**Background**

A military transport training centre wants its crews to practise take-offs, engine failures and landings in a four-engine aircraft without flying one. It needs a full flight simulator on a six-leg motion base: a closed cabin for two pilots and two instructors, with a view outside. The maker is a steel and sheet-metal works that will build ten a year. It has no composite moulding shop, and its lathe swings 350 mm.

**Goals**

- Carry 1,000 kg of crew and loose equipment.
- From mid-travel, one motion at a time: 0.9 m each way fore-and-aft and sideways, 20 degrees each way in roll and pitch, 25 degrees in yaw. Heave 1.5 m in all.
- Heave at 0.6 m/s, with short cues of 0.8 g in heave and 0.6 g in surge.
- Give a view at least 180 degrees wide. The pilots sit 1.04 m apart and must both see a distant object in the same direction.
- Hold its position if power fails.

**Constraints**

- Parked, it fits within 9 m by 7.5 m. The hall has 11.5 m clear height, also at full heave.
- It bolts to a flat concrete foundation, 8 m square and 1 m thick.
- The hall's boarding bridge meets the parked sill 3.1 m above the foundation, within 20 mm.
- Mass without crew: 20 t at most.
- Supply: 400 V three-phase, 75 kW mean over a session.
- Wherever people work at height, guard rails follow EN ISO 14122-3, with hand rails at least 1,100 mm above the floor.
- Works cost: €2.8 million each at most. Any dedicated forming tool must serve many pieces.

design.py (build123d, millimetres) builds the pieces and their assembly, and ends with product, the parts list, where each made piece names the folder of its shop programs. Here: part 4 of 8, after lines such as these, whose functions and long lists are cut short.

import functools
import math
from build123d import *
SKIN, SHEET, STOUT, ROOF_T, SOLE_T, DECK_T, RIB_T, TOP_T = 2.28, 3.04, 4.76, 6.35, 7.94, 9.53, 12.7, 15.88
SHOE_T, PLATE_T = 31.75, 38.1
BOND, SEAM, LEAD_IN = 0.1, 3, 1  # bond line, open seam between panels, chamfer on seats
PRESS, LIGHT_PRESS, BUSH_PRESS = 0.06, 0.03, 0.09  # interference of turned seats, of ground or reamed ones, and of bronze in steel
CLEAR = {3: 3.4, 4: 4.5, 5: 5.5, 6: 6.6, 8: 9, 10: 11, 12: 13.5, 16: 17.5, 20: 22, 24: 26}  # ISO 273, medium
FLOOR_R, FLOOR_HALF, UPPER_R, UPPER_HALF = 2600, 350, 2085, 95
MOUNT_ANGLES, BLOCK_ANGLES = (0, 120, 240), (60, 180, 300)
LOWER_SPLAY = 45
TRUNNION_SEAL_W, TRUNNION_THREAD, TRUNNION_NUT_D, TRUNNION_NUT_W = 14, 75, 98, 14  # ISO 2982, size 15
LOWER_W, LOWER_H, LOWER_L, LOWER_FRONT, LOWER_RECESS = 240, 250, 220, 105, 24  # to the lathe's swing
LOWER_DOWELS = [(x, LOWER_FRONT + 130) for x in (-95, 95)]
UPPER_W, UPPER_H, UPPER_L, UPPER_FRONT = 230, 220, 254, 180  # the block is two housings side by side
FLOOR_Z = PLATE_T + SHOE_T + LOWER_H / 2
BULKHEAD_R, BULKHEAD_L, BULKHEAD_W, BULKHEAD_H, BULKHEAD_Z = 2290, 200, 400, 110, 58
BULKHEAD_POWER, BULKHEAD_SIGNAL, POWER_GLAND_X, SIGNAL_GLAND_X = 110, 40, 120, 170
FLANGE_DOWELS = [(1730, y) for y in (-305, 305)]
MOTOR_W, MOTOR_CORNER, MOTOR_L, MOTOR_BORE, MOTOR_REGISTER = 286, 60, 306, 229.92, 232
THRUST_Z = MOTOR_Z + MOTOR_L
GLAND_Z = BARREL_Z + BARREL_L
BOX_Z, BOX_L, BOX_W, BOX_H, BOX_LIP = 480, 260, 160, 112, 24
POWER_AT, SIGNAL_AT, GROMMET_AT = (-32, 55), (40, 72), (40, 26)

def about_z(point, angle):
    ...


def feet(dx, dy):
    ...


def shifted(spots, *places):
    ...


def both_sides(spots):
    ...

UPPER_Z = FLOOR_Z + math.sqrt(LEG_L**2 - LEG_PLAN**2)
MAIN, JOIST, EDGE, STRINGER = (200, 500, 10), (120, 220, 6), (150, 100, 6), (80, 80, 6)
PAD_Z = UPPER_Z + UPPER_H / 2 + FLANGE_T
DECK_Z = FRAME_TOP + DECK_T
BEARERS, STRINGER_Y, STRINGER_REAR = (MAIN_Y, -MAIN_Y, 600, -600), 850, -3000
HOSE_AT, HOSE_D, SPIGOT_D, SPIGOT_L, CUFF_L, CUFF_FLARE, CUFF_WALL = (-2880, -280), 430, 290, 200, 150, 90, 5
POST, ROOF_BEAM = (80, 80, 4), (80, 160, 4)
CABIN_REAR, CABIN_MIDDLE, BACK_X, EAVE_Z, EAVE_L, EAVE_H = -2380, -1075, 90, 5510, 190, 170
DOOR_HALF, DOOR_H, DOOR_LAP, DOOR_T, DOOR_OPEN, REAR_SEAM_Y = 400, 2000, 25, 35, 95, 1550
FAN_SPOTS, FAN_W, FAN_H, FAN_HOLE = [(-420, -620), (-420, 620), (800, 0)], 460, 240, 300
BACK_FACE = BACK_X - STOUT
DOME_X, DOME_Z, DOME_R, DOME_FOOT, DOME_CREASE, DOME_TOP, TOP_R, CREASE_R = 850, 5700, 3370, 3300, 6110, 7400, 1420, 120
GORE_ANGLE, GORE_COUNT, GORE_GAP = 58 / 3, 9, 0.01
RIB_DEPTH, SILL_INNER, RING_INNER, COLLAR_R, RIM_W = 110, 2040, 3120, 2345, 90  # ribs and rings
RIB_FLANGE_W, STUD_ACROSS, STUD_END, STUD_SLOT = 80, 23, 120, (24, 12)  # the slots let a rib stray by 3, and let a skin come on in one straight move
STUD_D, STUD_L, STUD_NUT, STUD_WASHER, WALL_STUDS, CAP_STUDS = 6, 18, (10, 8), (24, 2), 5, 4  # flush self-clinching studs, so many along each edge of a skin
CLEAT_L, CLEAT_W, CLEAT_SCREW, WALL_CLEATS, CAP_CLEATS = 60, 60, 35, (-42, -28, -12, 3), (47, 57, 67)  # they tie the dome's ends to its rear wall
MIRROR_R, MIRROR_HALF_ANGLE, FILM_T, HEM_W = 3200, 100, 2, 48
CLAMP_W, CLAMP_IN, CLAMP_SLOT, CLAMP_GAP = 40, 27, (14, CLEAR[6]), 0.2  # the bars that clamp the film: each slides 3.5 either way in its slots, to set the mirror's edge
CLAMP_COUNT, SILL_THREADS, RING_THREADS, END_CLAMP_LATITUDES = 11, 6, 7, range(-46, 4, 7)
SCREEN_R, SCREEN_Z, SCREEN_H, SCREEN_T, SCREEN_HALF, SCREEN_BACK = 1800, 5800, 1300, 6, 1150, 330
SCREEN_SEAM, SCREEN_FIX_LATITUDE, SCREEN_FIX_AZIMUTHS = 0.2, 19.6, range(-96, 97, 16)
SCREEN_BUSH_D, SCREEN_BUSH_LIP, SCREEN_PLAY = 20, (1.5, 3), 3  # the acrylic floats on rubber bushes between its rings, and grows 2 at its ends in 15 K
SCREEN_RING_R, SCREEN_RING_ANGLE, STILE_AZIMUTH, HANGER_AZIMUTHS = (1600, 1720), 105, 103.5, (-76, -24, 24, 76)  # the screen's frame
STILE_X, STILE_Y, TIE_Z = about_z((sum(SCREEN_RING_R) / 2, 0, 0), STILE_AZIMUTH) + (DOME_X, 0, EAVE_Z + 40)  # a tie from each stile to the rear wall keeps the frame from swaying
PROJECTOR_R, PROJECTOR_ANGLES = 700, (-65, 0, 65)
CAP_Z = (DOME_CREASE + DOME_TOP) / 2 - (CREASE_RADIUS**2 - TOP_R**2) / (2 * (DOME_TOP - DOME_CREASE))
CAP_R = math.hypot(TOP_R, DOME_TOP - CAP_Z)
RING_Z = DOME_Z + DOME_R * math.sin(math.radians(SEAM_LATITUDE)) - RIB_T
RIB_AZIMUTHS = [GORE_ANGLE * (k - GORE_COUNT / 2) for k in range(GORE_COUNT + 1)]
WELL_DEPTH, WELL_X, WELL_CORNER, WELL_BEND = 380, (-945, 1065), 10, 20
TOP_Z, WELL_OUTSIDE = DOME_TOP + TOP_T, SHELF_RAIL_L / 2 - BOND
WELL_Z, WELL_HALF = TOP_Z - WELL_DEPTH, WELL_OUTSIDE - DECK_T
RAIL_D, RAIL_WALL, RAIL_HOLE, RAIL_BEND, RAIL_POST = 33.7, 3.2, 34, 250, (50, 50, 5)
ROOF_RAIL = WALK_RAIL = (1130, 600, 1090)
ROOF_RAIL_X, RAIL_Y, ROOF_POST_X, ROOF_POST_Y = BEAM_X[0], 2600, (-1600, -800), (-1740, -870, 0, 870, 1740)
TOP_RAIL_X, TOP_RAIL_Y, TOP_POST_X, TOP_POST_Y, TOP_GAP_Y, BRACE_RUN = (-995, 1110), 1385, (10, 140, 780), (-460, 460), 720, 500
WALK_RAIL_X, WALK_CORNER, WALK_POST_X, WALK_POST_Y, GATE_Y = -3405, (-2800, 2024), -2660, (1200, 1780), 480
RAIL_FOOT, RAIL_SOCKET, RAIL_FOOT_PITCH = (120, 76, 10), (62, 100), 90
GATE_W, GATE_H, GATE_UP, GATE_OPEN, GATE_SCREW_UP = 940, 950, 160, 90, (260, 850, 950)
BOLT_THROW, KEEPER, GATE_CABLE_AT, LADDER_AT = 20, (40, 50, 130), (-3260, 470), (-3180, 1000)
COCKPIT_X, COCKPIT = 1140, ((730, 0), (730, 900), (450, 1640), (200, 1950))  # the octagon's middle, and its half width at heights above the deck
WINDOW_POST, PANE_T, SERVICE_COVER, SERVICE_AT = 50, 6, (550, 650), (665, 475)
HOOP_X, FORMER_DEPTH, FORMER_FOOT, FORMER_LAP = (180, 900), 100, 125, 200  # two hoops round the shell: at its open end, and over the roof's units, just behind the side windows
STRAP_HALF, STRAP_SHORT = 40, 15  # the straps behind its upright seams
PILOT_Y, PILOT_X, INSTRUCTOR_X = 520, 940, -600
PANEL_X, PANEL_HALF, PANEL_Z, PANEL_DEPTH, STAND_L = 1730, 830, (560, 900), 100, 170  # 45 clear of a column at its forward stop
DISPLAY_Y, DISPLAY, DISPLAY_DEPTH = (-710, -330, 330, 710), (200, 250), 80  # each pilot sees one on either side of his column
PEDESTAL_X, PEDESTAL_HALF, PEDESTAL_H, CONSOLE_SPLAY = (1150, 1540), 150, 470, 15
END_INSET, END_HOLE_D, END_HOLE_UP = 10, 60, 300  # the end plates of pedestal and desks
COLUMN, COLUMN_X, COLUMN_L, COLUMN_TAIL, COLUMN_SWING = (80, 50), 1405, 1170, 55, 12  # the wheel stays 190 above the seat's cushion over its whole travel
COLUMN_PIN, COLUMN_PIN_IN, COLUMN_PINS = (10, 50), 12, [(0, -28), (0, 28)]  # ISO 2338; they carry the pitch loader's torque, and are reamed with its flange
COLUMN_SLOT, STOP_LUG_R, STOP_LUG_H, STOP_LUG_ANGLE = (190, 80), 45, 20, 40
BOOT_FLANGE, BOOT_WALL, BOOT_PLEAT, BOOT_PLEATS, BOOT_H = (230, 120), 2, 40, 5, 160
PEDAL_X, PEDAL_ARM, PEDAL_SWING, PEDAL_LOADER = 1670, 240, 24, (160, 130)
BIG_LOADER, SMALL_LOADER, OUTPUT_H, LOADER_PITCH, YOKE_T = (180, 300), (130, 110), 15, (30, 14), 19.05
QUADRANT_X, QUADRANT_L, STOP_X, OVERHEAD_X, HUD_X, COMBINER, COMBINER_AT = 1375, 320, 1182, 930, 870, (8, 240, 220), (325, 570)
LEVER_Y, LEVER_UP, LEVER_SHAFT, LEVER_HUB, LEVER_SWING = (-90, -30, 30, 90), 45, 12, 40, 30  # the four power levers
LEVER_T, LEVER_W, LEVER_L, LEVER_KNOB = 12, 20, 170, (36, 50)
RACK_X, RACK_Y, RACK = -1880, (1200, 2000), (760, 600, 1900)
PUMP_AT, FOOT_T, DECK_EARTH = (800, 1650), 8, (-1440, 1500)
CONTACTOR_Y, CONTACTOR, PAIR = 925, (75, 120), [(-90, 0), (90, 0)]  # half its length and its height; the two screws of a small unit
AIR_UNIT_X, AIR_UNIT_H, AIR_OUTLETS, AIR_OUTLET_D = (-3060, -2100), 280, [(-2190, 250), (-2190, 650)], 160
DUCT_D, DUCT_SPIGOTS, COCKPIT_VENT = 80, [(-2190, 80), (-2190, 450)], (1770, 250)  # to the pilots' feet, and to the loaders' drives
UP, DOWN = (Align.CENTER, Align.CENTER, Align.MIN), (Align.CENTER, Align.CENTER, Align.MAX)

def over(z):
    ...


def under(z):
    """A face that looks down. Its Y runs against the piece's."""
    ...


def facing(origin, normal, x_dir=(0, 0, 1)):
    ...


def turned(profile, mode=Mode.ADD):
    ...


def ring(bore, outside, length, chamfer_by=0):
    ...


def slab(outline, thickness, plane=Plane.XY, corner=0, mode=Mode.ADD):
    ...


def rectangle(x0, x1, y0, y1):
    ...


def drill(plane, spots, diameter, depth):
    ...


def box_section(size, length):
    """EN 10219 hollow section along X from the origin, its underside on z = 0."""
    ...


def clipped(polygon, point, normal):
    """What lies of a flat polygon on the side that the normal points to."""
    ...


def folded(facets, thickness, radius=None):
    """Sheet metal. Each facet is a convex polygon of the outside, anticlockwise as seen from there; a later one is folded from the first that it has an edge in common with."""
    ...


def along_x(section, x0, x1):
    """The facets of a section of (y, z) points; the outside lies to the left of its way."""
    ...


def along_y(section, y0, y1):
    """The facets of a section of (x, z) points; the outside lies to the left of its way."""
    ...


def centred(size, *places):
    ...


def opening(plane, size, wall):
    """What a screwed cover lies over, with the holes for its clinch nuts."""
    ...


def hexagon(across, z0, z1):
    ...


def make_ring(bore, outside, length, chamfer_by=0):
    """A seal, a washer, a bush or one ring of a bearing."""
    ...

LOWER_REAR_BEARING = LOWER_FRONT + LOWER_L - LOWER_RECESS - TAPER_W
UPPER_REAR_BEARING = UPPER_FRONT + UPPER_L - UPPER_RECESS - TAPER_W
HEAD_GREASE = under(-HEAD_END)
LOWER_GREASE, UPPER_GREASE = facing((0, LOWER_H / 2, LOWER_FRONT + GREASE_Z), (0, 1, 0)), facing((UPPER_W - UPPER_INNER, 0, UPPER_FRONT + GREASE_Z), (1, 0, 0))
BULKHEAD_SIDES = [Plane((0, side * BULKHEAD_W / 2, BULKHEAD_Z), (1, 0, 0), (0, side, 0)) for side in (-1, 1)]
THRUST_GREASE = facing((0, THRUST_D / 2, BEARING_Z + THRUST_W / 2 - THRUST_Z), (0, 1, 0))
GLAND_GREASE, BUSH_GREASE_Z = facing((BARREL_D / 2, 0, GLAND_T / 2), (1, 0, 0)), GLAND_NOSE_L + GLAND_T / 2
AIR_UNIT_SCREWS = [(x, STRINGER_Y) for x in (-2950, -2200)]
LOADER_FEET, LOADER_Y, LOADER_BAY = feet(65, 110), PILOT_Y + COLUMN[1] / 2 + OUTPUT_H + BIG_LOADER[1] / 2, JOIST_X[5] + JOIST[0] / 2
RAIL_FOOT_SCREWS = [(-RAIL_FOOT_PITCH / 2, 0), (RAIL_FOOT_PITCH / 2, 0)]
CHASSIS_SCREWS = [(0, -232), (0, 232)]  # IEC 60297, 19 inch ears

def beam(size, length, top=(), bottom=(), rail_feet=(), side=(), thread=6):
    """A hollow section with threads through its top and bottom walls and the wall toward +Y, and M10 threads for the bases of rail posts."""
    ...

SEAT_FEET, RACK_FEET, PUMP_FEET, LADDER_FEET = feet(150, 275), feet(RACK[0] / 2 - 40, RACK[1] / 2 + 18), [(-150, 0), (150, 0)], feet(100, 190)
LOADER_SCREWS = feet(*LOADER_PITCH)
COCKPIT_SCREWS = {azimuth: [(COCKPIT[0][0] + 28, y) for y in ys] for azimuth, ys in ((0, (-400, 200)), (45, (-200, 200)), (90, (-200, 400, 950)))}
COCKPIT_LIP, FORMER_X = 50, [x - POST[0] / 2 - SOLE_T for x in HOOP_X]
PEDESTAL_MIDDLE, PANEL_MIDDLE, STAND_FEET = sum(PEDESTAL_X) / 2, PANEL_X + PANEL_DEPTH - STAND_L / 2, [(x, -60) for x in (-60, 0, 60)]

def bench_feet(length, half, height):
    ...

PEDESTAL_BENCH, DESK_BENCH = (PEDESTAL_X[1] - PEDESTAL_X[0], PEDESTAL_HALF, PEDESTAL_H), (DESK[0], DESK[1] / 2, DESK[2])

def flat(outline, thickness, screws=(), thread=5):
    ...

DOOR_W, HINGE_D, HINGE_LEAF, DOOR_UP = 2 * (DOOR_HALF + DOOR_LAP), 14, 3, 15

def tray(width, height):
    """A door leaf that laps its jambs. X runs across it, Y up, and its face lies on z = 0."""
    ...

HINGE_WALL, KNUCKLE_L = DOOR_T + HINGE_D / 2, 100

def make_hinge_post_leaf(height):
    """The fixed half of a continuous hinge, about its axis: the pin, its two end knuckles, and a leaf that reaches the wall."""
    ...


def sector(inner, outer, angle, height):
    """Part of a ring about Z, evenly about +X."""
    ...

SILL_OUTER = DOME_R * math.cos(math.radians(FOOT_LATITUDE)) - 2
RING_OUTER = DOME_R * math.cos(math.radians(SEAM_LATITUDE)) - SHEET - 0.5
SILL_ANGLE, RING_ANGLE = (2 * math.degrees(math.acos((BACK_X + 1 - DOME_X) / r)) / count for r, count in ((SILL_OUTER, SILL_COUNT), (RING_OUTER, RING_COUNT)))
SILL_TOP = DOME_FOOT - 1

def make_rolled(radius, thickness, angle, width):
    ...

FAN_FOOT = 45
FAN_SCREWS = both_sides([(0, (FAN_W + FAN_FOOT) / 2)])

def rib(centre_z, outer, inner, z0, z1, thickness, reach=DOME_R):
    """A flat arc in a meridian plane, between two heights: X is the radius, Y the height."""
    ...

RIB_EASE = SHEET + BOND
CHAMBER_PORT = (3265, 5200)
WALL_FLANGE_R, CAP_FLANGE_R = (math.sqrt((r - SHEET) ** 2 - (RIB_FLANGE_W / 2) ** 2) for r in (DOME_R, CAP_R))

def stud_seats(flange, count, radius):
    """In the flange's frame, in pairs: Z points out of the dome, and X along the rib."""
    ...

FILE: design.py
def studs_in(frame, seats, start):
    """The studs of the skin that starts at this azimuth, in its own frame."""
    return [Plane(frame.inverse() * seat) for seat in seats if 0 < math.degrees(math.atan2(seat.position.Y, seat.position.X - DOME_X)) - start < GORE_ANGLE]


def make_rib_flange(flange, count):
    with BuildPart() as strip:
        add(make_rolled(*flange))
        with BuildSketch(*stud_seats(flange, count, flange[0])):
            SlotOverall(*STUD_SLOT)
        extrude(amount=2 * STOUT, both=True, mode=Mode.SUBTRACT)
    return strip.part


def make_skin_stud():
    with BuildPart() as stud:
        turned([(0, 0), (STUD_D, 0), (STUD_D, STUD_L, 0.6), (0, STUD_L)])
    return stud.part


def make_skin_nut():
    with BuildPart() as nut:
        Cylinder(STUD_WASHER[0] / 2, STUD_WASHER[1], align=DOWN)
        slab(**hexagon(STUD_NUT[0], -STUD_NUT[1], 0))
        drill(over(0), [(0, 0)], STUD_D, STUD_NUT[1])
    return nut.part


def make_wall_rib():
    return rib(DOME_Z, WALL_FLANGE_R - STOUT, DOME_R - RIB_DEPTH, SILL_TOP, RING_Z, RIB_T)


def make_cap_rib():
    return rib(CAP_Z, CAP_FLANGE_R - STOUT, CAP_R - RIB_DEPTH, RING_Z + RIB_T, DOME_TOP, RIB_T, RING_OUTER - 25)


def make_short_cap_rib():
    """The last rib on each side ends on the wall of the well."""
    azimuth = math.radians(RIB_AZIMUTHS[-1])
    end = (WELL_OUTSIDE + RIB_T / 2 * math.cos(azimuth)) / math.sin(azimuth)
    with BuildPart() as short:
        add(make_cap_rib())
        slab(rectangle(0, end, WELL_Z, TOP_Z), RIB_T, mode=Mode.SUBTRACT)
    return short.part


# A row of clamp bars: the radius of its screws, their pitch in degrees, and how many go through one bar
MIRROR_EDGES = [math.sqrt(MIRROR_R**2 - (z - DOME_Z) ** 2) for z in (SILL_TOP, RING_Z)]
LOWER_CLAMP, UPPER_CLAMP = (MIRROR_EDGES[0] - CLAMP_IN, SILL_ANGLE / SILL_THREADS, 2), (MIRROR_EDGES[1] - CLAMP_IN, RING_ANGLE / RING_THREADS, 3)
END_CLAMP_SEATS = [Pos(0, DOME_Z) * Rot(0, 0, a) * Pos(MIRROR_R - CLAMP_IN, 0) for a in END_CLAMP_LATITUDES]
MIRROR_ENDS = [Plane.XZ.rotated((0, 0, side * MIRROR_HALF_ANGLE)) for side in (1, -1)]


def clamp_seats(radius, pitch, count):
    return [Rot(0, 0, pitch * (k - (count - 1) / 2)) * Pos(radius, 0) for k in range(count)]


def spots_of(seats):
    return [tuple(seat.position)[:2] for seat in seats]


def slotted(bar, seats):
    with BuildPart() as clamp:
        add(bar)
        with BuildSketch(*seats):
            SlotOverall(*CLAMP_SLOT)
        extrude(amount=ROOF_T, mode=Mode.SUBTRACT)
    return clamp.part


def make_film_clamp(radius, pitch, count):
    return slotted(sector(radius - CLAMP_W / 2, radius + CLAMP_W / 2, pitch * count - CLAMP_GAP, ROOF_T), clamp_seats(radius, pitch, count))


def make_end_clamp():
    radius, short = MIRROR_R - CLAMP_IN, FILM_T + ROOF_T + SEAM
    return slotted(rib(DOME_Z, radius + CLAMP_W / 2, radius - CLAMP_W / 2, SILL_TOP + short, RING_Z - short, ROOF_T), END_CLAMP_SEATS)


def make_chamber_end():
    with BuildPart() as end:
        add(rib(DOME_Z, DOME_R - RIB_EASE, MIRROR_R - HEM_W, SILL_TOP, RING_Z, SOLE_T))
        drill(over(SOLE_T), [CHAMBER_PORT], 22, SOLE_T)
        drill(over(SOLE_T), spots_of(END_CLAMP_SEATS), 6, SOLE_T)
    return end.part


def make_sill():
    with BuildPart() as sill:
        add(sector(SILL_INNER, SILL_OUTER, SILL_ANGLE, RIB_T))
        drill(over(RIB_T), spots_of(clamp_seats(*LOWER_CLAMP[:2], SILL_THREADS)), 6, RIB_T)
    return sill.part


def make_crease_ring():
    with BuildPart() as crease:
        add(sector(RING_INNER, RING_OUTER, RING_ANGLE, RIB_T))
        drill(over(RIB_T), spots_of(clamp_seats(*UPPER_CLAMP[:2], RING_THREADS)), 6, RIB_T)
    return crease.part


def make_mirror():
    """Film with a punched hem along each edge. The vacuum in the chamber behind it draws it into a sphere, as deep as the pumps' regulators are set. It is drawn 2 mm thick"""
    hems = list(zip(MIRROR_EDGES, (SILL_TOP, RING_Z - FILM_T), (LOWER_CLAMP, UPPER_CLAMP)))
    with BuildPart() as film:
        with BuildSketch(MIRROR_ENDS[1]):
            Polygon(*rectangle(0, DOME_R, SILL_TOP, RING_Z), align=None)
            with Locations((0, DOME_Z)):
                Circle(MIRROR_R - FILM_T, mode=Mode.SUBTRACT)
            for edge, z, _ in hems:
                Polygon(*rectangle(edge - HEM_W, DOME_R, z, z + FILM_T), align=None)
            with Locations((0, DOME_Z)):
                Circle(MIRROR_R, mode=Mode.INTERSECT)
        revolve(axis=Axis.Z, revolution_arc=2 * MIRROR_HALF_ANGLE)
        for _, z, (radius, pitch, count) in hems:
            drill(over(z + FILM_T), spots_of(clamp_seats(radius, pitch, count * CLAMP_COUNT)), CLEAR[10], FILM_T)
        for end in (MIRROR_ENDS[0], MIRROR_ENDS[1].offset(-FILM_T)):
            add(end.location * rib(DOME_Z, MIRROR_R - FILM_T / 2, MIRROR_R - HEM_W, SILL_TOP, RING_Z, FILM_T))
            drill(end.offset(FILM_T), spots_of(END_CLAMP_SEATS), CLEAR[10], FILM_T)
    return film.part


def screen_fixings(radius, azimuth=0):
    """About the sphere's centre: the upper row of screws, then the lower. Z points out, and X away from the screen's edge."""
    return [Rot(0, 0, a - azimuth) * Rot(turn, 0, 0) * Rot(0, 90 - SCREEN_FIX_LATITUDE, 0) * Pos(0, 0, radius) for turn in (0, 180) for a in SCREEN_FIX_AZIMUTHS]


def screen_panel(y0, y1, x0, azimuth=0):
    """A panel of the screen about the sphere's centre, looking along +X, which lies at that azimuth."""
    with BuildPart() as panel:
        with BuildSketch(Plane.XZ.rotated((0, 0, -90))):
            Circle(SCREEN_R)
            Circle(SCREEN_R - SCREEN_T, mode=Mode.SUBTRACT)
            Polygon(*rectangle(0, DOME_R, -SCREEN_H / 2, SCREEN_H / 2), align=None, mode=Mode.INTERSECT)
        revolve(axis=Axis.Z, revolution_arc=180)
        slab(rectangle(x0, DOME_R, y0, y1), 2 * SCREEN_H, over(-SCREEN_H), mode=Mode.INTERSECT)
        with Locations(*screen_fixings(SCREEN_R, azimuth)):
            Cylinder(SCREEN_BUSH_D / 2, 4 * SCREEN_T, mode=Mode.SUBTRACT)
    return panel.part


def make_screen_middle():
    return screen_panel(-SCREEN_HALF, SCREEN_HALF, 0)


def make_screen_wing():
    return screen_panel(-SCREEN_R, SCREEN_BACK, SCREEN_HALF + SCREEN_SEAM, 90)


SCREEN_FRAME_H = SCREEN_H + 2 * SCREEN_PLAY
SCREEN_RING_Z = (SCREEN_Z + SCREEN_FRAME_H / 2, SCREEN_Z - SCREEN_FRAME_H / 2 - DECK_T)
SCREEN_ARM_Z = SCREEN_RING_Z[0] + DECK_T
SCREEN_ARM_IN = 1180
PROJECTOR_FEET = feet(150, 120)
PROJECTORS = [Pos(DOME_X, 0, 0) * Rot(0, 0, a) * Pos(-PROJECTOR_R, 0, 0) for a in PROJECTOR_ANGLES]
HANGER_R = 1230


def make_screen_ring():
    """With a stile's screw hole at each end, it serves on either side."""
    with BuildPart() as ring:
        add(sector(*SCREEN_RING_R, SCREEN_RING_ANGLE, DECK_T))
        drill(over(DECK_T), both_sides([tuple(about_z((sum(SCREEN_RING_R) / 2, 0), STILE_AZIMUTH - SCREEN_RING_ANGLE / 2))[:2]]), CLEAR[8], DECK_T)
    return ring.part


def make_screen_arm():
    return beam(POST, SCREEN_RING_R[1] - SCREEN_ARM_IN)


def make_screen_hanger():
    return beam(POST, DOME_TOP - SCREEN_ARM_Z - POST[1])


def make_screen_stile():
    return beam(RAIL_POST, SCREEN_FRAME_H - RIB_T)


def make_screen_tie():
    return beam(RAIL_POST, STILE_X - RAIL_POST[0] / 2 - BACK_X - RIB_T)


def make_tie_plate():
    with BuildPart() as plate:
        slab(centred([RAIL_POST[0] + 14] * 2), RIB_T, corner=6)
        drill(over(RIB_T), [(0, 0)], 8, RIB_T)
    return plate.part


SCREEN_CLEAT_SEAT = Plane(Rot(0, 90 - SCREEN_FIX_LATITUDE, 0) * Pos(0, 0, SCREEN_R - SCREEN_T - SCREEN_BUSH_LIP[0]))


def make_screen_cleat():
    """About the screen's centre. One leg is welded under the upper ring, and the other lies behind a bush; turned over, it stands on the lower ring."""
    seat, down, top = SCREEN_CLEAT_SEAT.origin, SCREEN_CLEAT_SEAT.x_dir, SCREEN_FRAME_H / 2
    knee, tip = seat + down * ((top - seat.Z) / down.Z), seat + down * 15
    with BuildPart() as cleat:
        folded(along_y([(knee.X - CLEAT_L, top), (knee.X, top), (tip.X, tip.Z)], -CLEAT_W / 2, CLEAT_W / 2), ROOF_T)
        drill(SCREEN_CLEAT_SEAT, [(0, 0)], 6, ROOF_T)
    return cleat.part


def make_shelf():
    port = [(-500, 1000), (780, 1000), (780, 480), (440, 230)]
    with BuildPart() as shelf:
        slab(port[::-1] + [(x, -y) for x, y in port], DECK_T, corner=20)
        drill(over(DECK_T), [tuple((place * Pos(*spot)).position)[:2] for place in PROJECTORS for spot in PROJECTOR_FEET], CLEAR[8], DECK_T)
    return shelf.part


def make_projector():
    with BuildPart() as projector:
        slab(rectangle(-260, 240, -190, 190), 220, corner=25)
        with Locations(Pos(240, 0, 130) * Rot(0, 90, 0)):
            Cylinder(65, 120, align=UP)
        drill(under(0), PROJECTOR_FEET, 8, 16)
    return projector.part


# ================================================================ rails
WALK_PATH = [(CABIN_REAR, RAIL_Y), (WALK_CORNER[0], RAIL_Y), (WALK_RAIL_X, WALK_CORNER[1]), (WALK_RAIL_X, GATE_Y + RAIL_POST[0] / 2)]
TOP_PATH = [(TOP_RAIL_X[0] + RAIL_POST[0] / 2, TOP_RAIL_Y), (TOP_RAIL_X[1], TOP_RAIL_Y), (TOP_RAIL_X[1], TOP_GAP_Y + RAIL_POST[0] / 2)]
ROOF_SIDE_L, ROOF_REAR_L, TOP_REAR_L = BACK_FACE - ROOF_RAIL_X - RAIL_POST[0] / 2, 2 * RAIL_Y - RAIL_POST[0], 2 * TOP_RAIL_Y - RAIL_POST[0]


def make_rail_post(run, drilled=False):
    """Lying along X. The rails pass through a drilled one along its Z, and end on a plain one."""
    with BuildPart() as post:
        box_section(RAIL_POST, run[0])
        if drilled:
            drill(over(RAIL_POST[1]), [(z, 0) for z in run[1:]], RAIL_HOLE, RAIL_POST[1])
    return post.part


def make_gate_post():
    """The three threads take the hinge on one side of the gate, and the upper two of them the keeper on the other."""
    return beam(RAIL_POST, WALK_RAIL[0], bottom=[(z, 0) for z in GATE_SCREW_UP])


def make_rail_foot():
    with BuildPart() as foot:
        slab(centred(RAIL_FOOT[:2]), RAIL_FOOT[2], corner=10)
        slab(centred([RAIL_SOCKET[0]] * 2), RAIL_SOCKET[1], corner=14)
        slab(centred([RAIL_POST[0] + 2 * BOND] * 2), RAIL_SOCKET[1], corner=2 * RAIL_POST[2] + BOND, mode=Mode.SUBTRACT)
        drill(over(RAIL_FOOT[2]), RAIL_FOOT_SCREWS, CLEAR[10], RAIL_FOOT[2])
    return foot.part


# The gate laps the port post, and opens onto the bridge. Latch, bolt and keeper are drawn from the middle of that post's inner face.
GATE_X, GATE_INSIDE = WALK_RAIL_X - RAIL_POST[0] / 2 - DOOR_T, GATE_Y - RAIL_POST[0] / 2
GATE_HINGE_AT, LATCH_AT = Vector(GATE_X - HINGE_D / 2, -GATE_INSIDE - HINGE_D / 2 - 1, DECK_Z + GATE_UP), Vector(WALK_RAIL_X, GATE_INSIDE, DECK_Z + sum(GATE_SCREW_UP[1:]) / 2)
GATE = Plane((GATE_X, GATE_W / 2 - GATE_INSIDE, GATE_HINGE_AT.Z), (0, -1, 0), (-1, 0, 0))
GATE_HINGE_SCREWS = [facing((HINGE_WALL - HINGE_LEAF, -GATE_Y - GATE_HINGE_AT.Y, z - GATE_UP), (-1, 0, 0)) for z in GATE_SCREW_UP]
LATCH_BACK, LATCH_SCREWS = Plane((GATE_X + SKIN - WALK_RAIL_X, 0, 0), (0, 1, 0), (-1, 0, 0)), [(-165, 0), (-75, 0)]
KEEPER_FACE, KEEPER_SCREWS = facing((0, -KEEPER[1], 0), (0, -1, 0)), [(DECK_Z + z - LATCH_AT.Z, 0) for z in GATE_SCREW_UP[1:]]
BOLT, BOLT_Y, KNOB_Y, KNOB_D, LATCH_Y = (16, 24), (-135, -35), -115, 12, (-185, -KEEPER[1] - 5)
# A spring in the keeper drives a pin into the latch's case. Its solenoid draws the pin back only while the bridge is docked.
LOCK_PIN_D, LOCK_PIN_L, LOCK_PIN_HEAD, LOCK_PIN_IN, LOCK_THROW = 10, 45, (14, 5), 15, 22
LOCK_PIN_TIP = facing((0, LATCH_Y[1] - LOCK_PIN_IN, -24), (0, -1, 0))


def make_gate():
    with BuildPart() as gate:
        tray(GATE_W, GATE_H)
        drill(Plane(GATE.location.inverse() * Pos(LATCH_AT) * LATCH_BACK.offset(SKIN).location), LATCH_SCREWS, CLEAR[6], SKIN)
    return gate.part


def make_gate_post_leaf():
    """A bar along it stops the gate's leaf at a right angle."""
    r = HINGE_D / 2
    with BuildPart() as leaf:
        add(make_hinge_post_leaf(GATE_H))
        slab(rectangle(-25, -r - 1, -2, r - HINGE_LEAF), GATE_H)
        for z in (0, GATE_H - KNUCKLE_L):
            slab(rectangle(-25, 0, -2, r - HINGE_LEAF), KNUCKLE_L, over(z))
        for seat in GATE_HINGE_SCREWS:
            drill(seat, [(0, 0)], CLEAR[6], HINGE_LEAF)
    return leaf.part


def make_gate_latch():
    """The bolt's spring lies inside; the ends of the knob's slot stop the bolt."""
    with BuildPart() as latch:
        slab(rectangle(LATCH_BACK.origin.X, KEEPER[0] / 2, *LATCH_Y), 70, over(-35))
        slab(rectangle(-BOLT[0] / 2 - 0.1, BOLT[0] / 2 + 0.1, BOLT_Y[0] - BOLT_THROW - 10, 0), BOLT[1] + 0.2, over(-BOLT[1] / 2 - 0.1), mode=Mode.SUBTRACT)
        slab(rectangle(0, KEEPER[0], KNOB_Y - KNOB_D / 2 - BOLT_THROW, KNOB_Y + KNOB_D / 2), KNOB_D + 1, over(-KNOB_D / 2 - 0.5), mode=Mode.SUBTRACT)
        drill(LATCH_BACK, LATCH_SCREWS, 6, 12)
        drill(LOCK_PIN_TIP.offset(2), [(0, 0)], LOCK_PIN_D + 1.5, LOCK_PIN_IN + 2)
    return latch.part


def make_gate_bolt():
    """Its bevel lets the gate slam."""
    half, (y0, y1) = BOLT[0] / 2, BOLT_Y
    with BuildPart() as bolt:
        slab([(-half, y0), (half, y0), (half, y1 - BOLT[0]), (-half, y1)], BOLT[1], over(-BOLT[1] / 2))
        slab(rectangle(0, KEEPER[0] / 2 + 25, KNOB_Y - KNOB_D / 2, KNOB_Y + KNOB_D / 2), KNOB_D, over(-KNOB_D / 2))
    return bolt.part


def make_gate_keeper():
    with BuildPart() as keeper:
        slab(rectangle(-KEEPER[0] / 2, KEEPER[0] / 2, -KEEPER[1], 0), KEEPER[2], over(-KEEPER[2] / 2), 2)
        slab(rectangle(-BOLT[0] / 2 - 0.3, BOLT[0] / 2 + 2, -KEEPER[1], BOLT_Y[1] + 4), BOLT[1] + 6, over(-BOLT[1] / 2 - 3), mode=Mode.SUBTRACT)
        drill(KEEPER_FACE, KEEPER_SCREWS, CLEAR[6], KEEPER[1])
        drill(LOCK_PIN_TIP, [(0, 0)], LOCK_PIN_D + 0.1, LOCK_PIN_L)
        drill(LOCK_PIN_TIP.offset(LOCK_PIN_HEAD[1] - LOCK_PIN_L), [(0, 0)], LOCK_PIN_HEAD[0] + 0.1, LOCK_PIN_HEAD[1] + LOCK_THROW)
    return keeper.part


def make_lock_pin():
    """Its tip is z = 0."""
    head, neck = LOCK_PIN_HEAD[0], LOCK_PIN_HEAD[1] - LOCK_PIN_L
    with BuildPart() as pin:
        turned([(0, -LOCK_PIN_L), (head, -LOCK_PIN_L), (head, neck), (LOCK_PIN_D, neck), (LOCK_PIN_D, 0, LEAD_IN), (0, 0)])
    return pin.part


def make_post_cap():
    half, wall = RAIL_POST[0] / 2, RAIL_POST[2]
    with BuildPart() as cap:
        slab(rectangle(-half, half, -half, half), 3, corner=2 * wall)
        slab(rectangle(wall - half, half - wall, wall - half, half - wall), 15, under(0), wall)
    return cap.part


def make_straight_rail(length):
    return make_ring(RAIL_D - 2 * RAIL_WALL, RAIL_D, length)


def make_bent_rail(path):
    with BuildPart() as rail:
        with BuildLine() as line:
            FilletPolyline(*path, radius=RAIL_BEND)
        with BuildSketch(Plane(path[0], z_dir=Vector(path[1]) - Vector(path[0]))):
            Circle(RAIL_D / 2)
            Circle(RAIL_D / 2 - RAIL_WALL, mode=Mode.SUBTRACT)
        sweep(path=line.line)
    return rail.part


def make_rail_brace():
    """At 45 degrees from a post to the roof, mitred at both ends."""
    length = BRACE_RUN * math.sqrt(2)
    with BuildPart() as brace:
        turned([(d, z - RAIL_D) for d, z in ring(RAIL_D - 2 * RAIL_WALL, RAIL_D, length + 2 * RAIL_D)])
        split(bisect_by=Plane((0, 0, 0), z_dir=(1, 0, 1)))
        split(bisect_by=Plane((0, 0, length), z_dir=(1, 0, -1)))
    return brace.part


# ================================================================ flight deck: heights from the deck, and the shell about the middle of the port octagon
OCTAGON = math.tan(math.radians(22.5))
COCKPIT_SECTION = [(COCKPIT[-1][0] - COCKPIT_LIP, COCKPIT[-1][1]), *COCKPIT[::-1][:-1], (COCKPIT[0][0], SHEET), (COCKPIT[0][0] + COCKPIT_LIP, SHEET)]
WINDOW_FACE = Plane((COCKPIT[1][0], 0, COCKPIT[1][1]), (0, 1, 0), (COCKPIT[2][1] - COCKPIT[1][1], 0, COCKPIT[1][0] - COCKPIT[2][0]))
COCKPIT_ROOF_Z = DECK_Z + COCKPIT[-1][1] + BOND


def window(margin, azimuth):
    high = math.dist(COCKPIT[1], COCKPIT[2])
    low_half, high_half = (COCKPIT[k][0] * OCTAGON - margin for k in (1, 2))
    low_in, high_in = (low_half, high_half) if azimuth else [PILOT_Y - margin] * 2
    return [(-low_in, margin), (low_half, margin), (high_half, high - margin), (-high_in, high - margin)]


SERVICE_SEAT = Plane((COCKPIT[0][0] - SHEET, *SERVICE_AT), (0, 1, 0), (-1, 0, 0))


def make_cockpit_panel(azimuth):
    """One face of the port octagon, looking along +X. The windscreen runs in to the middle; the side runs on to the dome's rear wall, and has the way to the pump."""
    facets = along_y(COCKPIT_SECTION, -DOME_R if azimuth else -PILOT_Y, COCKPIT_X - BACK_X - 1 if azimuth == 90 else DOME_R)
    for way in {0: (1,), 45: (-1, 1), 90: (-1,)}[azimuth]:
        facets = [clipped(f, (0, -way * 1.6, 0), (OCTAGON, -way, 0)) for f in facets]
    top_lip, crown, glazed, lower, foot = facets
    with BuildPart() as panel:
        folded([glazed, crown, lower, top_lip, foot], SHEET)
        slab(window(WINDOW_POST, azimuth), SHEET, WINDOW_FACE.offset(-SHEET), 40, Mode.SUBTRACT)
        drill(over(SHEET), COCKPIT_SCREWS[azimuth], CLEAR[6], SHEET)
        if azimuth == 90:
            opening(SERVICE_SEAT, SERVICE_COVER, SHEET)
    return panel.part


def make_seam_strap(k):
    """Behind the seam of two panels, on the k-th face from the deck. X runs from the octagon's middle through the seam."""
    low, high = Vector(COCKPIT[k]), Vector(COCKPIT[k + 1])
    way = (high - low).normalized()
    a, b = (Vector((p.X - SHEET / way.Y) * math.hypot(1, OCTAGON), 0, p.Y) for p in (low + way * STRAP_SHORT, high - way * STRAP_SHORT))
    port, starboard = (about_z((STRAP_HALF, 0, 0), angle) for angle in (112.5, -112.5))
    with BuildPart() as strap:
        folded([[a, a + port, b + port, b], [a + starboard, a, b, b + starboard]], SHEET)
    return strap.part


HOOP_Z, HOOP_L = COCKPIT_ROOF_Z + STOUT, 2 * (PILOT_Y + COCKPIT[-1][0])


def make_former():
    """The side of a hoop: it stands on a sole beside the panel's foot, follows the skin, and laps the hoop's beam. X is out from the octagon's middle, Y up from the deck."""
    (wall, _), sill, brow, (eave, top) = COCKPIT
    roof, inboard, ease = HOOP_Z - DECK_Z, eave - FORMER_LAP, 10
    inside = [(wall + ease, SOLE_T), (wall, SOLE_T + ease), sill, brow, (eave, top), (eave, roof), (inboard, roof)]
    outside = [(wall + FORMER_FOOT, SOLE_T), (sill[0] + FORMER_DEPTH, sill[1] + 20), (brow[0] + 90, brow[1] + 50), (eave + 60, roof + POST[1] - ease), (inboard, roof + POST[1] - ease)]
    return flat(outside + inside[::-1], SOLE_T)


def make_hoop_beam():
    return beam(POST, HOOP_L)


def make_window_pane(azimuth=45):
    with BuildPart() as pane:
        slab(window(WINDOW_POST / 2, azimuth), PANE_T, corner=40)
    return pane.part


ROOF_UNITS = [(OVERHEAD_X, 0), *both_sides([(HUD_X, PILOT_Y)])]


def make_cockpit_roof():
    a = COCKPIT[-1][0]
    port = shifted([(BACK_X + 1 - COCKPIT_X, a), (a * OCTAGON, a), (a, a * OCTAGON)], (COCKPIT_X, PILOT_Y))
    with BuildPart() as roof:
        slab(port[::-1] + [(x, -y) for x, y in port], STOUT)
        drill(over(STOUT), shifted(PAIR, *ROOF_UNITS), CLEAR[6], STOUT)
    return roof.part


PANEL_FACE = Plane((PANEL_X, 0, sum(PANEL_Z) / 2), (0, -1, 0), (-1, 0, 0))
DISPLAY_SCREWS = [(0, -DISPLAY[1] / 2 - 14), (0, DISPLAY[1] / 2 + 14)]


def make_instrument_panel():
    section = [(PANEL_X + PANEL_DEPTH, PANEL_Z[0]), (PANEL_X, PANEL_Z[0]), (PANEL_X, PANEL_Z[1]), (PANEL_X + PANEL_DEPTH, PANEL_Z[1])]
    under_lip, face, shield = along_y(section, -PANEL_HALF, PANEL_HALF)
    with BuildPart() as panel:
        folded([face, under_lip, shield], STOUT)
        for y in DISPLAY_Y:
            slab(shifted(rectangle(-DISPLAY[0] / 2, DISPLAY[0] / 2, -DISPLAY[1] / 2, DISPLAY[1] / 2), (y, 0)), STOUT, PANEL_FACE.offset(-STOUT), 4, Mode.SUBTRACT)
        drill(PANEL_FACE, shifted(DISPLAY_SCREWS, *[(y, 0) for y in DISPLAY_Y]), 4, STOUT)
    return panel.part


def make_panel_stand():
    """Its inner face is y = 0, and its foot is turned in. Turned round, it serves on the other side; the hole that lies under the pedals stays free."""
    with BuildPart() as stand:
        folded(along_x([(DECK_T, PANEL_Z[1]), (DECK_T, 0), (-80, 0)], -STAND_L / 2, STAND_L / 2), DECK_T)
        drill(over(DECK_T), STAND_FEET, CLEAR[8], DECK_T)
    return stand.part


def make_display():
    w, h = DISPLAY[0] / 2, DISPLAY[1] / 2
    with BuildPart() as display:
        slab(rectangle(-w - 15, w + 15, -h - 25, h + 25), 6, corner=8)
        slab(rectangle(1 - w, w - 1, 1 - h, h - 1), DISPLAY_DEPTH, under(0), 6)
        drill(over(6), DISPLAY_SCREWS, CLEAR[4], 6)
    return display.part


def bench(length, half, height, holes):
    """A folded console along X, with its feet turned out."""
    base = half + height * math.tan(math.radians(CONSOLE_SPLAY))
    section = [(-base - 40, SHEET), (-base, SHEET), (-half, height), (half, height), (base, SHEET), (base + 40, SHEET)]
    foot, side, top, other_side, other_foot = along_x(section, -length / 2, length / 2)
    with BuildPart() as console:
        folded([top, side, other_side, foot, other_foot], SHEET)
        drill(over(SHEET), bench_feet(length, half, height), CLEAR[6], SHEET)
        for spots, d in holes:
            drill(over(height), spots, d, SHEET)
    return console.part


def make_bench_end(length, half, height):
    """Welded into each end of a console, against racking. Y is up from the deck; a cable passes its hole."""
    splay, ease = math.radians(CONSOLE_SPLAY), 5
    inside = [(half + (height - z) * math.tan(splay) - SHEET / math.cos(splay), z) for z in (2 * ease, height - SHEET - ease)]
    port = [*inside, (half - SHEET - ease, height - SHEET)]
    with BuildPart() as end:
        slab(port + [(-x, y) for x, y in port[::-1]], SHEET)
        drill(over(SHEET), [(0, END_HOLE_UP)], END_HOLE_D, SHEET)
    return end.part


STOP_HOLE = 22.4  # IEC 60947-5-1, 22 mm
DESK_STOP = (280, 0)


def make_pedestal():
    return bench(*PEDESTAL_BENCH, [(shifted(PAIR, (QUADRANT_X - PEDESTAL_MIDDLE, 0)), CLEAR[6]), ([(STOP_X - PEDESTAL_MIDDLE, 0)], STOP_HOLE)])


def make_desk():
    return bench(*DESK_BENCH, [(PAIR, CLEAR[6]), ([DESK_STOP], STOP_HOLE)])


def make_unit(*blocks):
    """A bought unit, drawn as blocks of (x0, x1, y0, y1, z0, z1), with two M6 threads in its face at z = 0."""
    with BuildPart() as unit:
        for x0, x1, y0, y1, z0, z1 in blocks:
            slab(rectangle(x0, x1, y0, y1), z1 - z0, over(z0), min(x1 - x0, y1 - y0) / 8)
        drill(under(0), PAIR, 6, 12)
    return unit.part


def make_standing(feet_at, hole, *blocks):
    """A bought unit, drawn as blocks, with holes through its foot plate."""
    with BuildPart() as unit:
        for x0, x1, y0, y1, z0, z1 in blocks:
            slab(rectangle(x0, x1, y0, y1), z1 - z0, over(z0), min(x1 - x0, y1 - y0, 240) / 8)
        drill(over(FOOT_T), feet_at, hole, FOOT_T)
    return unit.part


def make_seat():
    """Its tracks and adjusters are drawn locked, as one piece with it"""
    return make_standing(SEAT_FEET, CLEAR[8], (-200, 200, -300, 300, 0, FOOT_T), (-160, 160, -170, 170, 0, 340), (-250, 250, -250, 250, 340, 460), (-330, -220, -250, 250, 400, 1080), (-320, -230, -140, 140, 1080, 1300))

def make_rack():
    x, y = RACK[0] / 2, RACK[1] / 2
    return make_standing(RACK_FEET, CLEAR[8], (-x, x, -y - 36, y + 36, 0, FOOT_T), (-x, x, -y, y, 0, RACK[2]))


def make_pump():
    return make_standing(PUMP_FEET, CLEAR[8], (-170, 170, -100, 100, 0, FOOT_T), (-130, 130, -110, 110, 0, 260))


def make_fan():
    """Its upstand lifts the cowl out of the well."""
    w = FAN_W / 2
    return make_standing(FAN_SCREWS, CLEAR[8], (-w, w, -w - FAN_FOOT, w + FAN_FOOT, 0, FOOT_T), (-w, w, -w, w, 0, WELL_DEPTH + FAN_H))


def make_chassis():
    """IEC 60297, 19 inch and 4 U; it stands out from its ears."""
    return make_standing(CHASSIS_SCREWS, CLEAR[6], (-88, 88, -241, 241, 0, FOOT_T), (-88, 88, -215, 215, 0, 400))


def make_quadrant():
    """Each lever turns on the shaft in a slot of its own, whose ends stop it."""
    wedge = [tuple(about_z((side * LEVER_W / 2, r), -side * LEVER_SWING))[:2] for side, r in ((1, 0), (1, LEVER_L), (-1, LEVER_L), (-1, 0))]
    with BuildPart() as quadrant:
        add(make_unit((-QUADRANT_L / 2, QUADRANT_L / 2, -140, 140, 0, 2 * LEVER_UP)))
        with BuildSketch(*[Plane((0, y, LEVER_UP), (1, 0, 0), (0, -1, 0)) for y in LEVER_Y]):
            Polygon(*wedge, align=None)
            Circle(LEVER_HUB / 2 + 1)
            Circle(LEVER_SHAFT / 2, mode=Mode.SUBTRACT)
        extrude(amount=LEVER_T / 2 + 0.05, both=True, mode=Mode.SUBTRACT)
    return quadrant.part


def make_power_lever():
    with BuildPart() as lever:
        with BuildSketch(Plane.XZ):
            Circle(LEVER_HUB / 2)
            Rectangle(LEVER_W, LEVER_L, align=(Align.CENTER, Align.MIN))
            Circle(LEVER_SHAFT / 2 + 0.03, mode=Mode.SUBTRACT)
        extrude(amount=LEVER_T / 2, both=True)
        with Locations(Pos(0, 0, LEVER_L) * Rot(90, 0, 0)):
            Cylinder(LEVER_KNOB[0] / 2, LEVER_KNOB[1])
    return lever.part


def make_overhead_panel():
    return make_unit((-400, 350, -300, 300, 0, 110))


def make_head_up_display():
    """Its arm holds the combiner before the pilot's eyes."""
    x, z = COMBINER_AT
    return make_unit((-180, 180, -110, 110, 0, 200), (170, x + 10, -20, 20, 130, 170), (x, x + 20, -20, 20, 130, z + 20))


def make_combiner():
    x, z = COMBINER_AT
    with BuildPart() as glass:
        slab(rectangle(-COMBINER[1] / 2, COMBINER[1] / 2, z, z + COMBINER[2]), COMBINER[0], Plane.YZ.offset(x - COMBINER[0]), 20)
    return glass.part


def make_small_unit(half, height):
    """An emergency lamp, a smoke detector or a pair of contactors."""
    return make_standing(PAIR, CLEAR[6], (-105, 105, -35, 35, 0, FOOT_T), (-half, half, -55, 55, 0, height))


def make_ladder_box():
    return make_standing(LADDER_FEET, CLEAR[8], (-115, 115, -210, 210, 0, FOOT_T), (-85, 85, -210, 210, 0, 320))


def make_monitor():
    return make_unit((-110, 110, -80, 80, 0, 20), (-30, 30, -20, 20, 20, 140), (-240, 240, -25, 25, 140, 460))


def make_stop_button():
    """Head and body are drawn as one piece"""
    with BuildPart() as button:
        turned([(0, -45), (22, -45), (22, 0), (30, 0), (30, 16), (40, 18), (40, 32, 5), (0, 32)])
    return button.part


def make_air_unit():
    """It lies on the two stringers; z = 0 is their top."""
    x0, x1 = AIR_UNIT_X
    with BuildPart() as unit:
        slab(rectangle(x0, x1, -STRINGER_Y - 30, STRINGER_Y + 30), FOOT_T)
        slab(rectangle(x0, x1, 60 - STRINGER_Y, STRINGER_Y - 60), AIR_UNIT_H, corner=20)
        with Locations((*HOSE_AT, 0)):
            Cylinder(SPIGOT_D / 2, STRINGER[1] + SPIGOT_L, align=DOWN)
        for spots, d in ((AIR_OUTLETS, AIR_OUTLET_D), (DUCT_SPIGOTS, DUCT_D)):
            with Locations(*[(*spot, AIR_UNIT_H) for spot in both_sides(spots)]):
                Cylinder(d / 2, 60, align=UP)
        drill(over(FOOT_T), both_sides(AIR_UNIT_SCREWS), CLEAR[6], FOOT_T)
    return unit.part


def make_hose_cuff():
    """It gathers the fabric duct onto the spigot, whose mouth is z = 0."""
    inside = [(SPIGOT_D, CUFF_L), (SPIGOT_D, 0), (HOSE_D - 2 * CUFF_WALL, -CUFF_FLARE)]
    with BuildPart() as cuff:
        turned(inside + [(d + 2 * CUFF_WALL, z) for d, z in inside[::-1]])
    return cuff.part


LOADER_BACK = Plane((0, BIG_LOADER[0] / 2, -OUTPUT_H - BIG_LOADER[1] / 2), (1, 0, 0), (0, 1, 0))


def make_loader_case(size, hung=False):
    """A control loading actuator. Its output face is z = 0 and its case lies behind; the large one hangs by its +Y side, and has a pocket whose ends stop the lug on its shaft."""
    half, length = size[0] / 2, size[1]
    with BuildPart() as case:
        slab(rectangle(-half, half, -half, half), length, under(-OUTPUT_H), 12)
        drill(over(-OUTPUT_H), [(0, 0)], 50.1, 40)
        if hung:
            drill(LOADER_BACK, LOADER_FEET, 8, 16)
            add(Pos(0, 0, -OUTPUT_H - 40.5) * Rot(0, 0, 90) * sector(0, STOP_LUG_R + 1, STOP_LUG_ANGLE + 2 * COLUMN_SWING, STOP_LUG_H + 1), mode=Mode.SUBTRACT)
        else:
            drill(under(-OUTPUT_H - length), LOADER_SCREWS, 8, 16)
    return case.part


def make_loader_output(pitch=False):
    with BuildPart() as output:
        turned([(0, -OUTPUT_H - 40), (50, -OUTPUT_H - 40), (50, 1 - OUTPUT_H), (90, 1 - OUTPUT_H), (90, 0), (0, 0)])
        drill(over(0), LOADER_SCREWS, 8, OUTPUT_H - 1)
        if pitch:
            add(Pos(0, 0, -OUTPUT_H - 40) * sector(0, STOP_LUG_R, STOP_LUG_ANGLE, STOP_LUG_H))
            drill(over(0), COLUMN_PINS, COLUMN_PIN[0], OUTPUT_H - 1)
    return output.part


def make_column():
    """Lying along X, with its pivot at x = COLUMN_TAIL, along Z."""
    with BuildPart() as column:
        slab(rectangle(0, COLUMN_L, -COLUMN[0] / 2, COLUMN[0] / 2), COLUMN[1])
        drill(over(COLUMN[1]), shifted(LOADER_SCREWS, (COLUMN_TAIL, 0)), CLEAR[8], COLUMN[1])
        drill(over(COLUMN[1]), shifted(COLUMN_PINS, (COLUMN_TAIL, 0)), COLUMN_PIN[0] - LIGHT_PRESS, COLUMN[1])
        drill(Plane((COLUMN_L - COLUMN_TAIL, -COLUMN[0] / 2, COLUMN[1] / 2), (1, 0, 0), (0, -1, 0)), LOADER_SCREWS, CLEAR[8], COLUMN[0])
    return column.part


def make_column_boot():
    """Bellows over the column's slot in the deck; their pleats hold the slack for the column's travel. The wheel loader's cable passes an eye beside its neck."""
    steps = 2 * BOOT_PLEATS
    with BuildPart() as boot:
        slab(centred(BOOT_FLANGE), BOOT_WALL, corner=15)
        for wall, mode in ((BOOT_WALL, Mode.ADD), (0, Mode.SUBTRACT)):
            sizes = [(COLUMN_SLOT[0] + (COLUMN[0] + BOOT_PLEAT - COLUMN_SLOT[0]) * k / steps, COLUMN_SLOT[1]) for k in range(steps + 1)]
            outlines = [centred([length + 2 * wall + BOOT_PLEAT * (k % 2) for length in size]) for k, size in enumerate(sizes)]
            loft([Face(Wire.make_polygon([(*p, BOOT_H * k / steps) for p in outline])) for k, outline in enumerate(outlines)], ruled=True, mode=mode)
        slab(centred([length + 2 * BOOT_WALL for length in sizes[-1]]), BOOT_WALL, over(BOOT_H))
        slab(centred(COLUMN), BOOT_WALL, over(BOOT_H), mode=Mode.SUBTRACT)
        drill(over(BOOT_H + BOOT_WALL), [(0, -COLUMN[1] / 2 - 5)], 9, BOOT_WALL)
    return boot.part


def make_yoke():
    """X is up."""
    port = [(-50, 60), (-40, 170), (140, 150), (140, 118), (0, 132), (0, 70), (50, 45)]
    with BuildPart() as yoke:
        slab(port + [(x, -y) for x, y in port[::-1]], YOKE_T, corner=12)
        drill(over(YOKE_T), LOADER_SCREWS, CLEAR[8], YOKE_T)
    return yoke.part


def make_rudder_bar():
    treads = [along_y([(-70, 0), (-70, 160)], y - 50, y + 50)[0] for y in (-PEDAL_ARM, PEDAL_ARM)]
    with BuildPart() as bar:
        folded([[(x, y, 0) for x, y in rectangle(-70, 50, -PEDAL_ARM - 50, PEDAL_ARM + 50)[::-1]], *treads], DECK_T)
        drill(over(DECK_T), LOADER_SCREWS, CLEAR[8], DECK_T)
    return bar.part


# ================================================================ where things stand
def square_to(way, axis):
    return (way - axis * way.dot(axis)).normalized()


class Leg:
    """The axes of one leg. The planes tube, rod, eye, lower and upper have their Z along the leg or the trunnion, and their Y along the pin."""

    def __init__(self, mount, side):
        block = mount + 60 * side
        self.foot = about_z((FLOOR_R, side * FLOOR_HALF, FLOOR_Z), mount)
        self.head = about_z((UPPER_R, -side * UPPER_HALF, UPPER_Z), block)
        self.way = (self.head - self.foot).normalized()
        self.back, self.inward = about_z((1, 0, 0), mount - side * LOWER_SPLAY), about_z((-1, 0, 0), block)
        self.mount, self.side = Rot(0, 0, mount), side
        self.tube = Plane(self.foot, square_to(-self.back, self.way), self.way)
        self.rod = Plane(self.foot, square_to(self.inward, self.way), self.way)
        self.eye = Plane(self.head, -self.rod.x_dir, -self.way)
        self.lower = Plane(self.foot, self.tube.y_dir.cross(self.back), self.back)
        self.upper = Plane(self.head, self.rod.y_dir.cross(self.inward), self.inward)
        self.block = Plane(self.foot, Vector(0, 0, 1).cross(self.back), self.back)
        self.shoe = Plane((self.foot.X, self.foot.Y, PLATE_T), self.back, (0, 0, 1))
        self.housing = Plane(self.head, about_z((0, -side, 0), block), self.inward)
        self.box = Plane(self.tube.from_local_coords((MOTOR_W / 2, 0, BOX_Z)), self.way, self.tube.x_dir)


LEGS = [Leg(mount, side) for mount in MOUNT_ANGLES for side in (-1, 1)]
TUBES, RODS, EYES, LOWERS, UPPERS, BLOCKS, SHOES, HOUSINGS, BOXES = ([getattr(leg, name).location for leg in LEGS] for name in "tube rod eye lower upper block shoe housing box".split())
MOUNTS, PADS = [Rot(0, 0, a) for a in MOUNT_ANGLES], [Rot(0, 0, a) for a in BLOCK_ANGLES]
HERE = [Location()]


def up(z):
    return [Pos(0, 0, z)]


def at(plane, spots=((0, 0),)):
    return [plane.location * Pos(*spot) for spot in spots]


def within(outer, inner):
    return [a * b for a in outer for b in inner]


def spread(piece, outer, inner=HERE):
    return [piece.moved(place) for place in within(outer, inner)]


JOINTS = LOWERS + UPPERS
FRONT_SEATS = within(LOWERS, up(LOWER_FRONT + TRUNNION_SEAL_W)) + within(UPPERS, up(UPPER_FRONT + TRUNNION_SEAL_W))
REAR_SEATS = within(LOWERS, up(LOWER_REAR_BEARING)) + within(UPPERS, up(UPPER_REAR_BEARING))
ALONG_PIN = Plane((0, 0, 0), (1, 0, 0), (0, 1, 0))
BULKHEADS = within(MOUNTS, [Pos(BULKHEAD_R, 0, PLATE_T)])
BOX_END = Plane((0, 0, 0), (0, 1, 0), (-1, 0, 0))
BULKHEAD_FACE = Plane((0, 0, BULKHEAD_Z), (0, 1, 0), (-1, 0, 0))
POWER_SEATS = within(BOXES, at(BOX_END, [(POWER_AT[0], -POWER_AT[1])])) + within(BULKHEADS, at(BULKHEAD_FACE, [(-BULKHEAD_POWER, 0), (BULKHEAD_POWER, 0)]))
SIGNAL_SEATS = within(BOXES, at(BOX_END, [(SIGNAL_AT[0], -SIGNAL_AT[1])])) + within(BULKHEADS, at(BULKHEAD_FACE, [(-BULKHEAD_SIGNAL, 0), (BULKHEAD_SIGNAL, 0)]))
POWER_GLANDS, SIGNAL_GLANDS = (within(BULKHEADS, [wall.location * Pos(x, 0) for wall in BULKHEAD_SIDES]) for x in (POWER_GLAND_X, SIGNAL_GLAND_X))
BEHIND_SKIN = up(-SKIN - 5)
# The first hole of each pair takes the round pin, and the second the diamond one, with its lands across the line between them
BLOCK_PINS = [within(SHOES, [Pos(z, x, SHOE_T)]) for x, z in LOWER_DOWELS]
FLANGE_PINS = [within(PADS, [Pos(*spot, PAD_Z)]) for spot in FLANGE_DOWELS]
NIPPLE_SEATS = (within(JOINTS, at(HEAD_GREASE)) + within(BLOCKS, at(LOWER_GREASE)) + within(HOUSINGS, at(UPPER_GREASE))
                + within(TUBES, within(up(THRUST_Z), at(THRUST_GREASE))) + within(TUBES, within(up(GLAND_Z), at(GLAND_GREASE))))

# ---------------------------------------------------------------- on the platform
def mirror_of(v):
    return Vector(v.X, -v.Y, v.Z)


def and_twin(plane, thickness=0):
    """A flat piece on the port side, and the same piece turned over on the starboard side."""
    return [plane.location, Plane(mirror_of(plane.origin + plane.z_dir * thickness), mirror_of(plane.x_dir), -mirror_of(plane.z_dir)).location]


def twins(plane):
    """A piece that is even about its middle, on the port side and on the starboard side."""
    return [plane.location, Plane(mirror_of(plane.origin), -mirror_of(plane.x_dir), mirror_of(plane.z_dir)).location]


def standing(places, z):
    """At each (x, y, angle) of the port side, and opposite."""
    return [Pos(x, side * y, z) * Rot(0, 0, side * angle) for x, y, angle in places for side in (1, -1)]


def lengthwise(x, ys, z):
    return [Pos(x, y, z) for y in ys]


def across(xs, length, z):
    return [Pos(x, -length / 2, z) * Rot(0, 0, 90) for x in xs]


def upright(spots, z, size, angle=0):
    return [Pos(*spot, z) * Rot(0, 0, angle) * Plane((size[1] / 2, 0, 0), (0, 0, 1), (-1, 0, 0)).location for spot in spots]


def round_dome(azimuths, z=0):
    return [Pos(DOME_X, 0, z) * Rot(0, 0, a) for a in azimuths]


def evenly(count, angle):
    return [angle * (k - (count - 1) / 2) for k in range(count)]


def radial(azimuths, thickness):
    return within(round_dome(azimuths), [Plane.XZ.offset(-thickness / 2).location])


def side_wall(y, z=0):
    return Plane((0, y, z), (1, 0, 0), (0, -1, 0))


def rim(centre_z, latitudes):
    return and_twin(Plane((BACK_X - RIM_W, 0, centre_z), Vector(0, 1, 0).rotate(Axis.X, sum(latitudes) / 2), (1, 0, 0)), RIM_W)


def rails(x, ys, z, run, way):
    return [Plane((x, y, z + height), z_dir=way).location for y in ys for height in run[1:]]


def bent_rails(z, run):
    return [Pos(0, 0, z + height) * Rot(turn, 0, 0) for turn in (0, 180) for height in run[1:]]


def sides(y):
    return (y, -y)


def on_flanks(y, spots, z=0):
    """Screws at each (x, height): all those of the port side, then those of the starboard side."""
    return [facing((x, side * y, z + height), (0, side, 0)).location for side in (1, -1) for x, height in spots]


def on_stern(x, spots, z=0):
    """Likewise at each (y, height) of a face that looks aft."""
    return [facing((x, side * y, z + height), (-1, 0, 0)).location for side in (1, -1) for y, height in spots]


DECK = Pos(0, 0, DECK_Z)
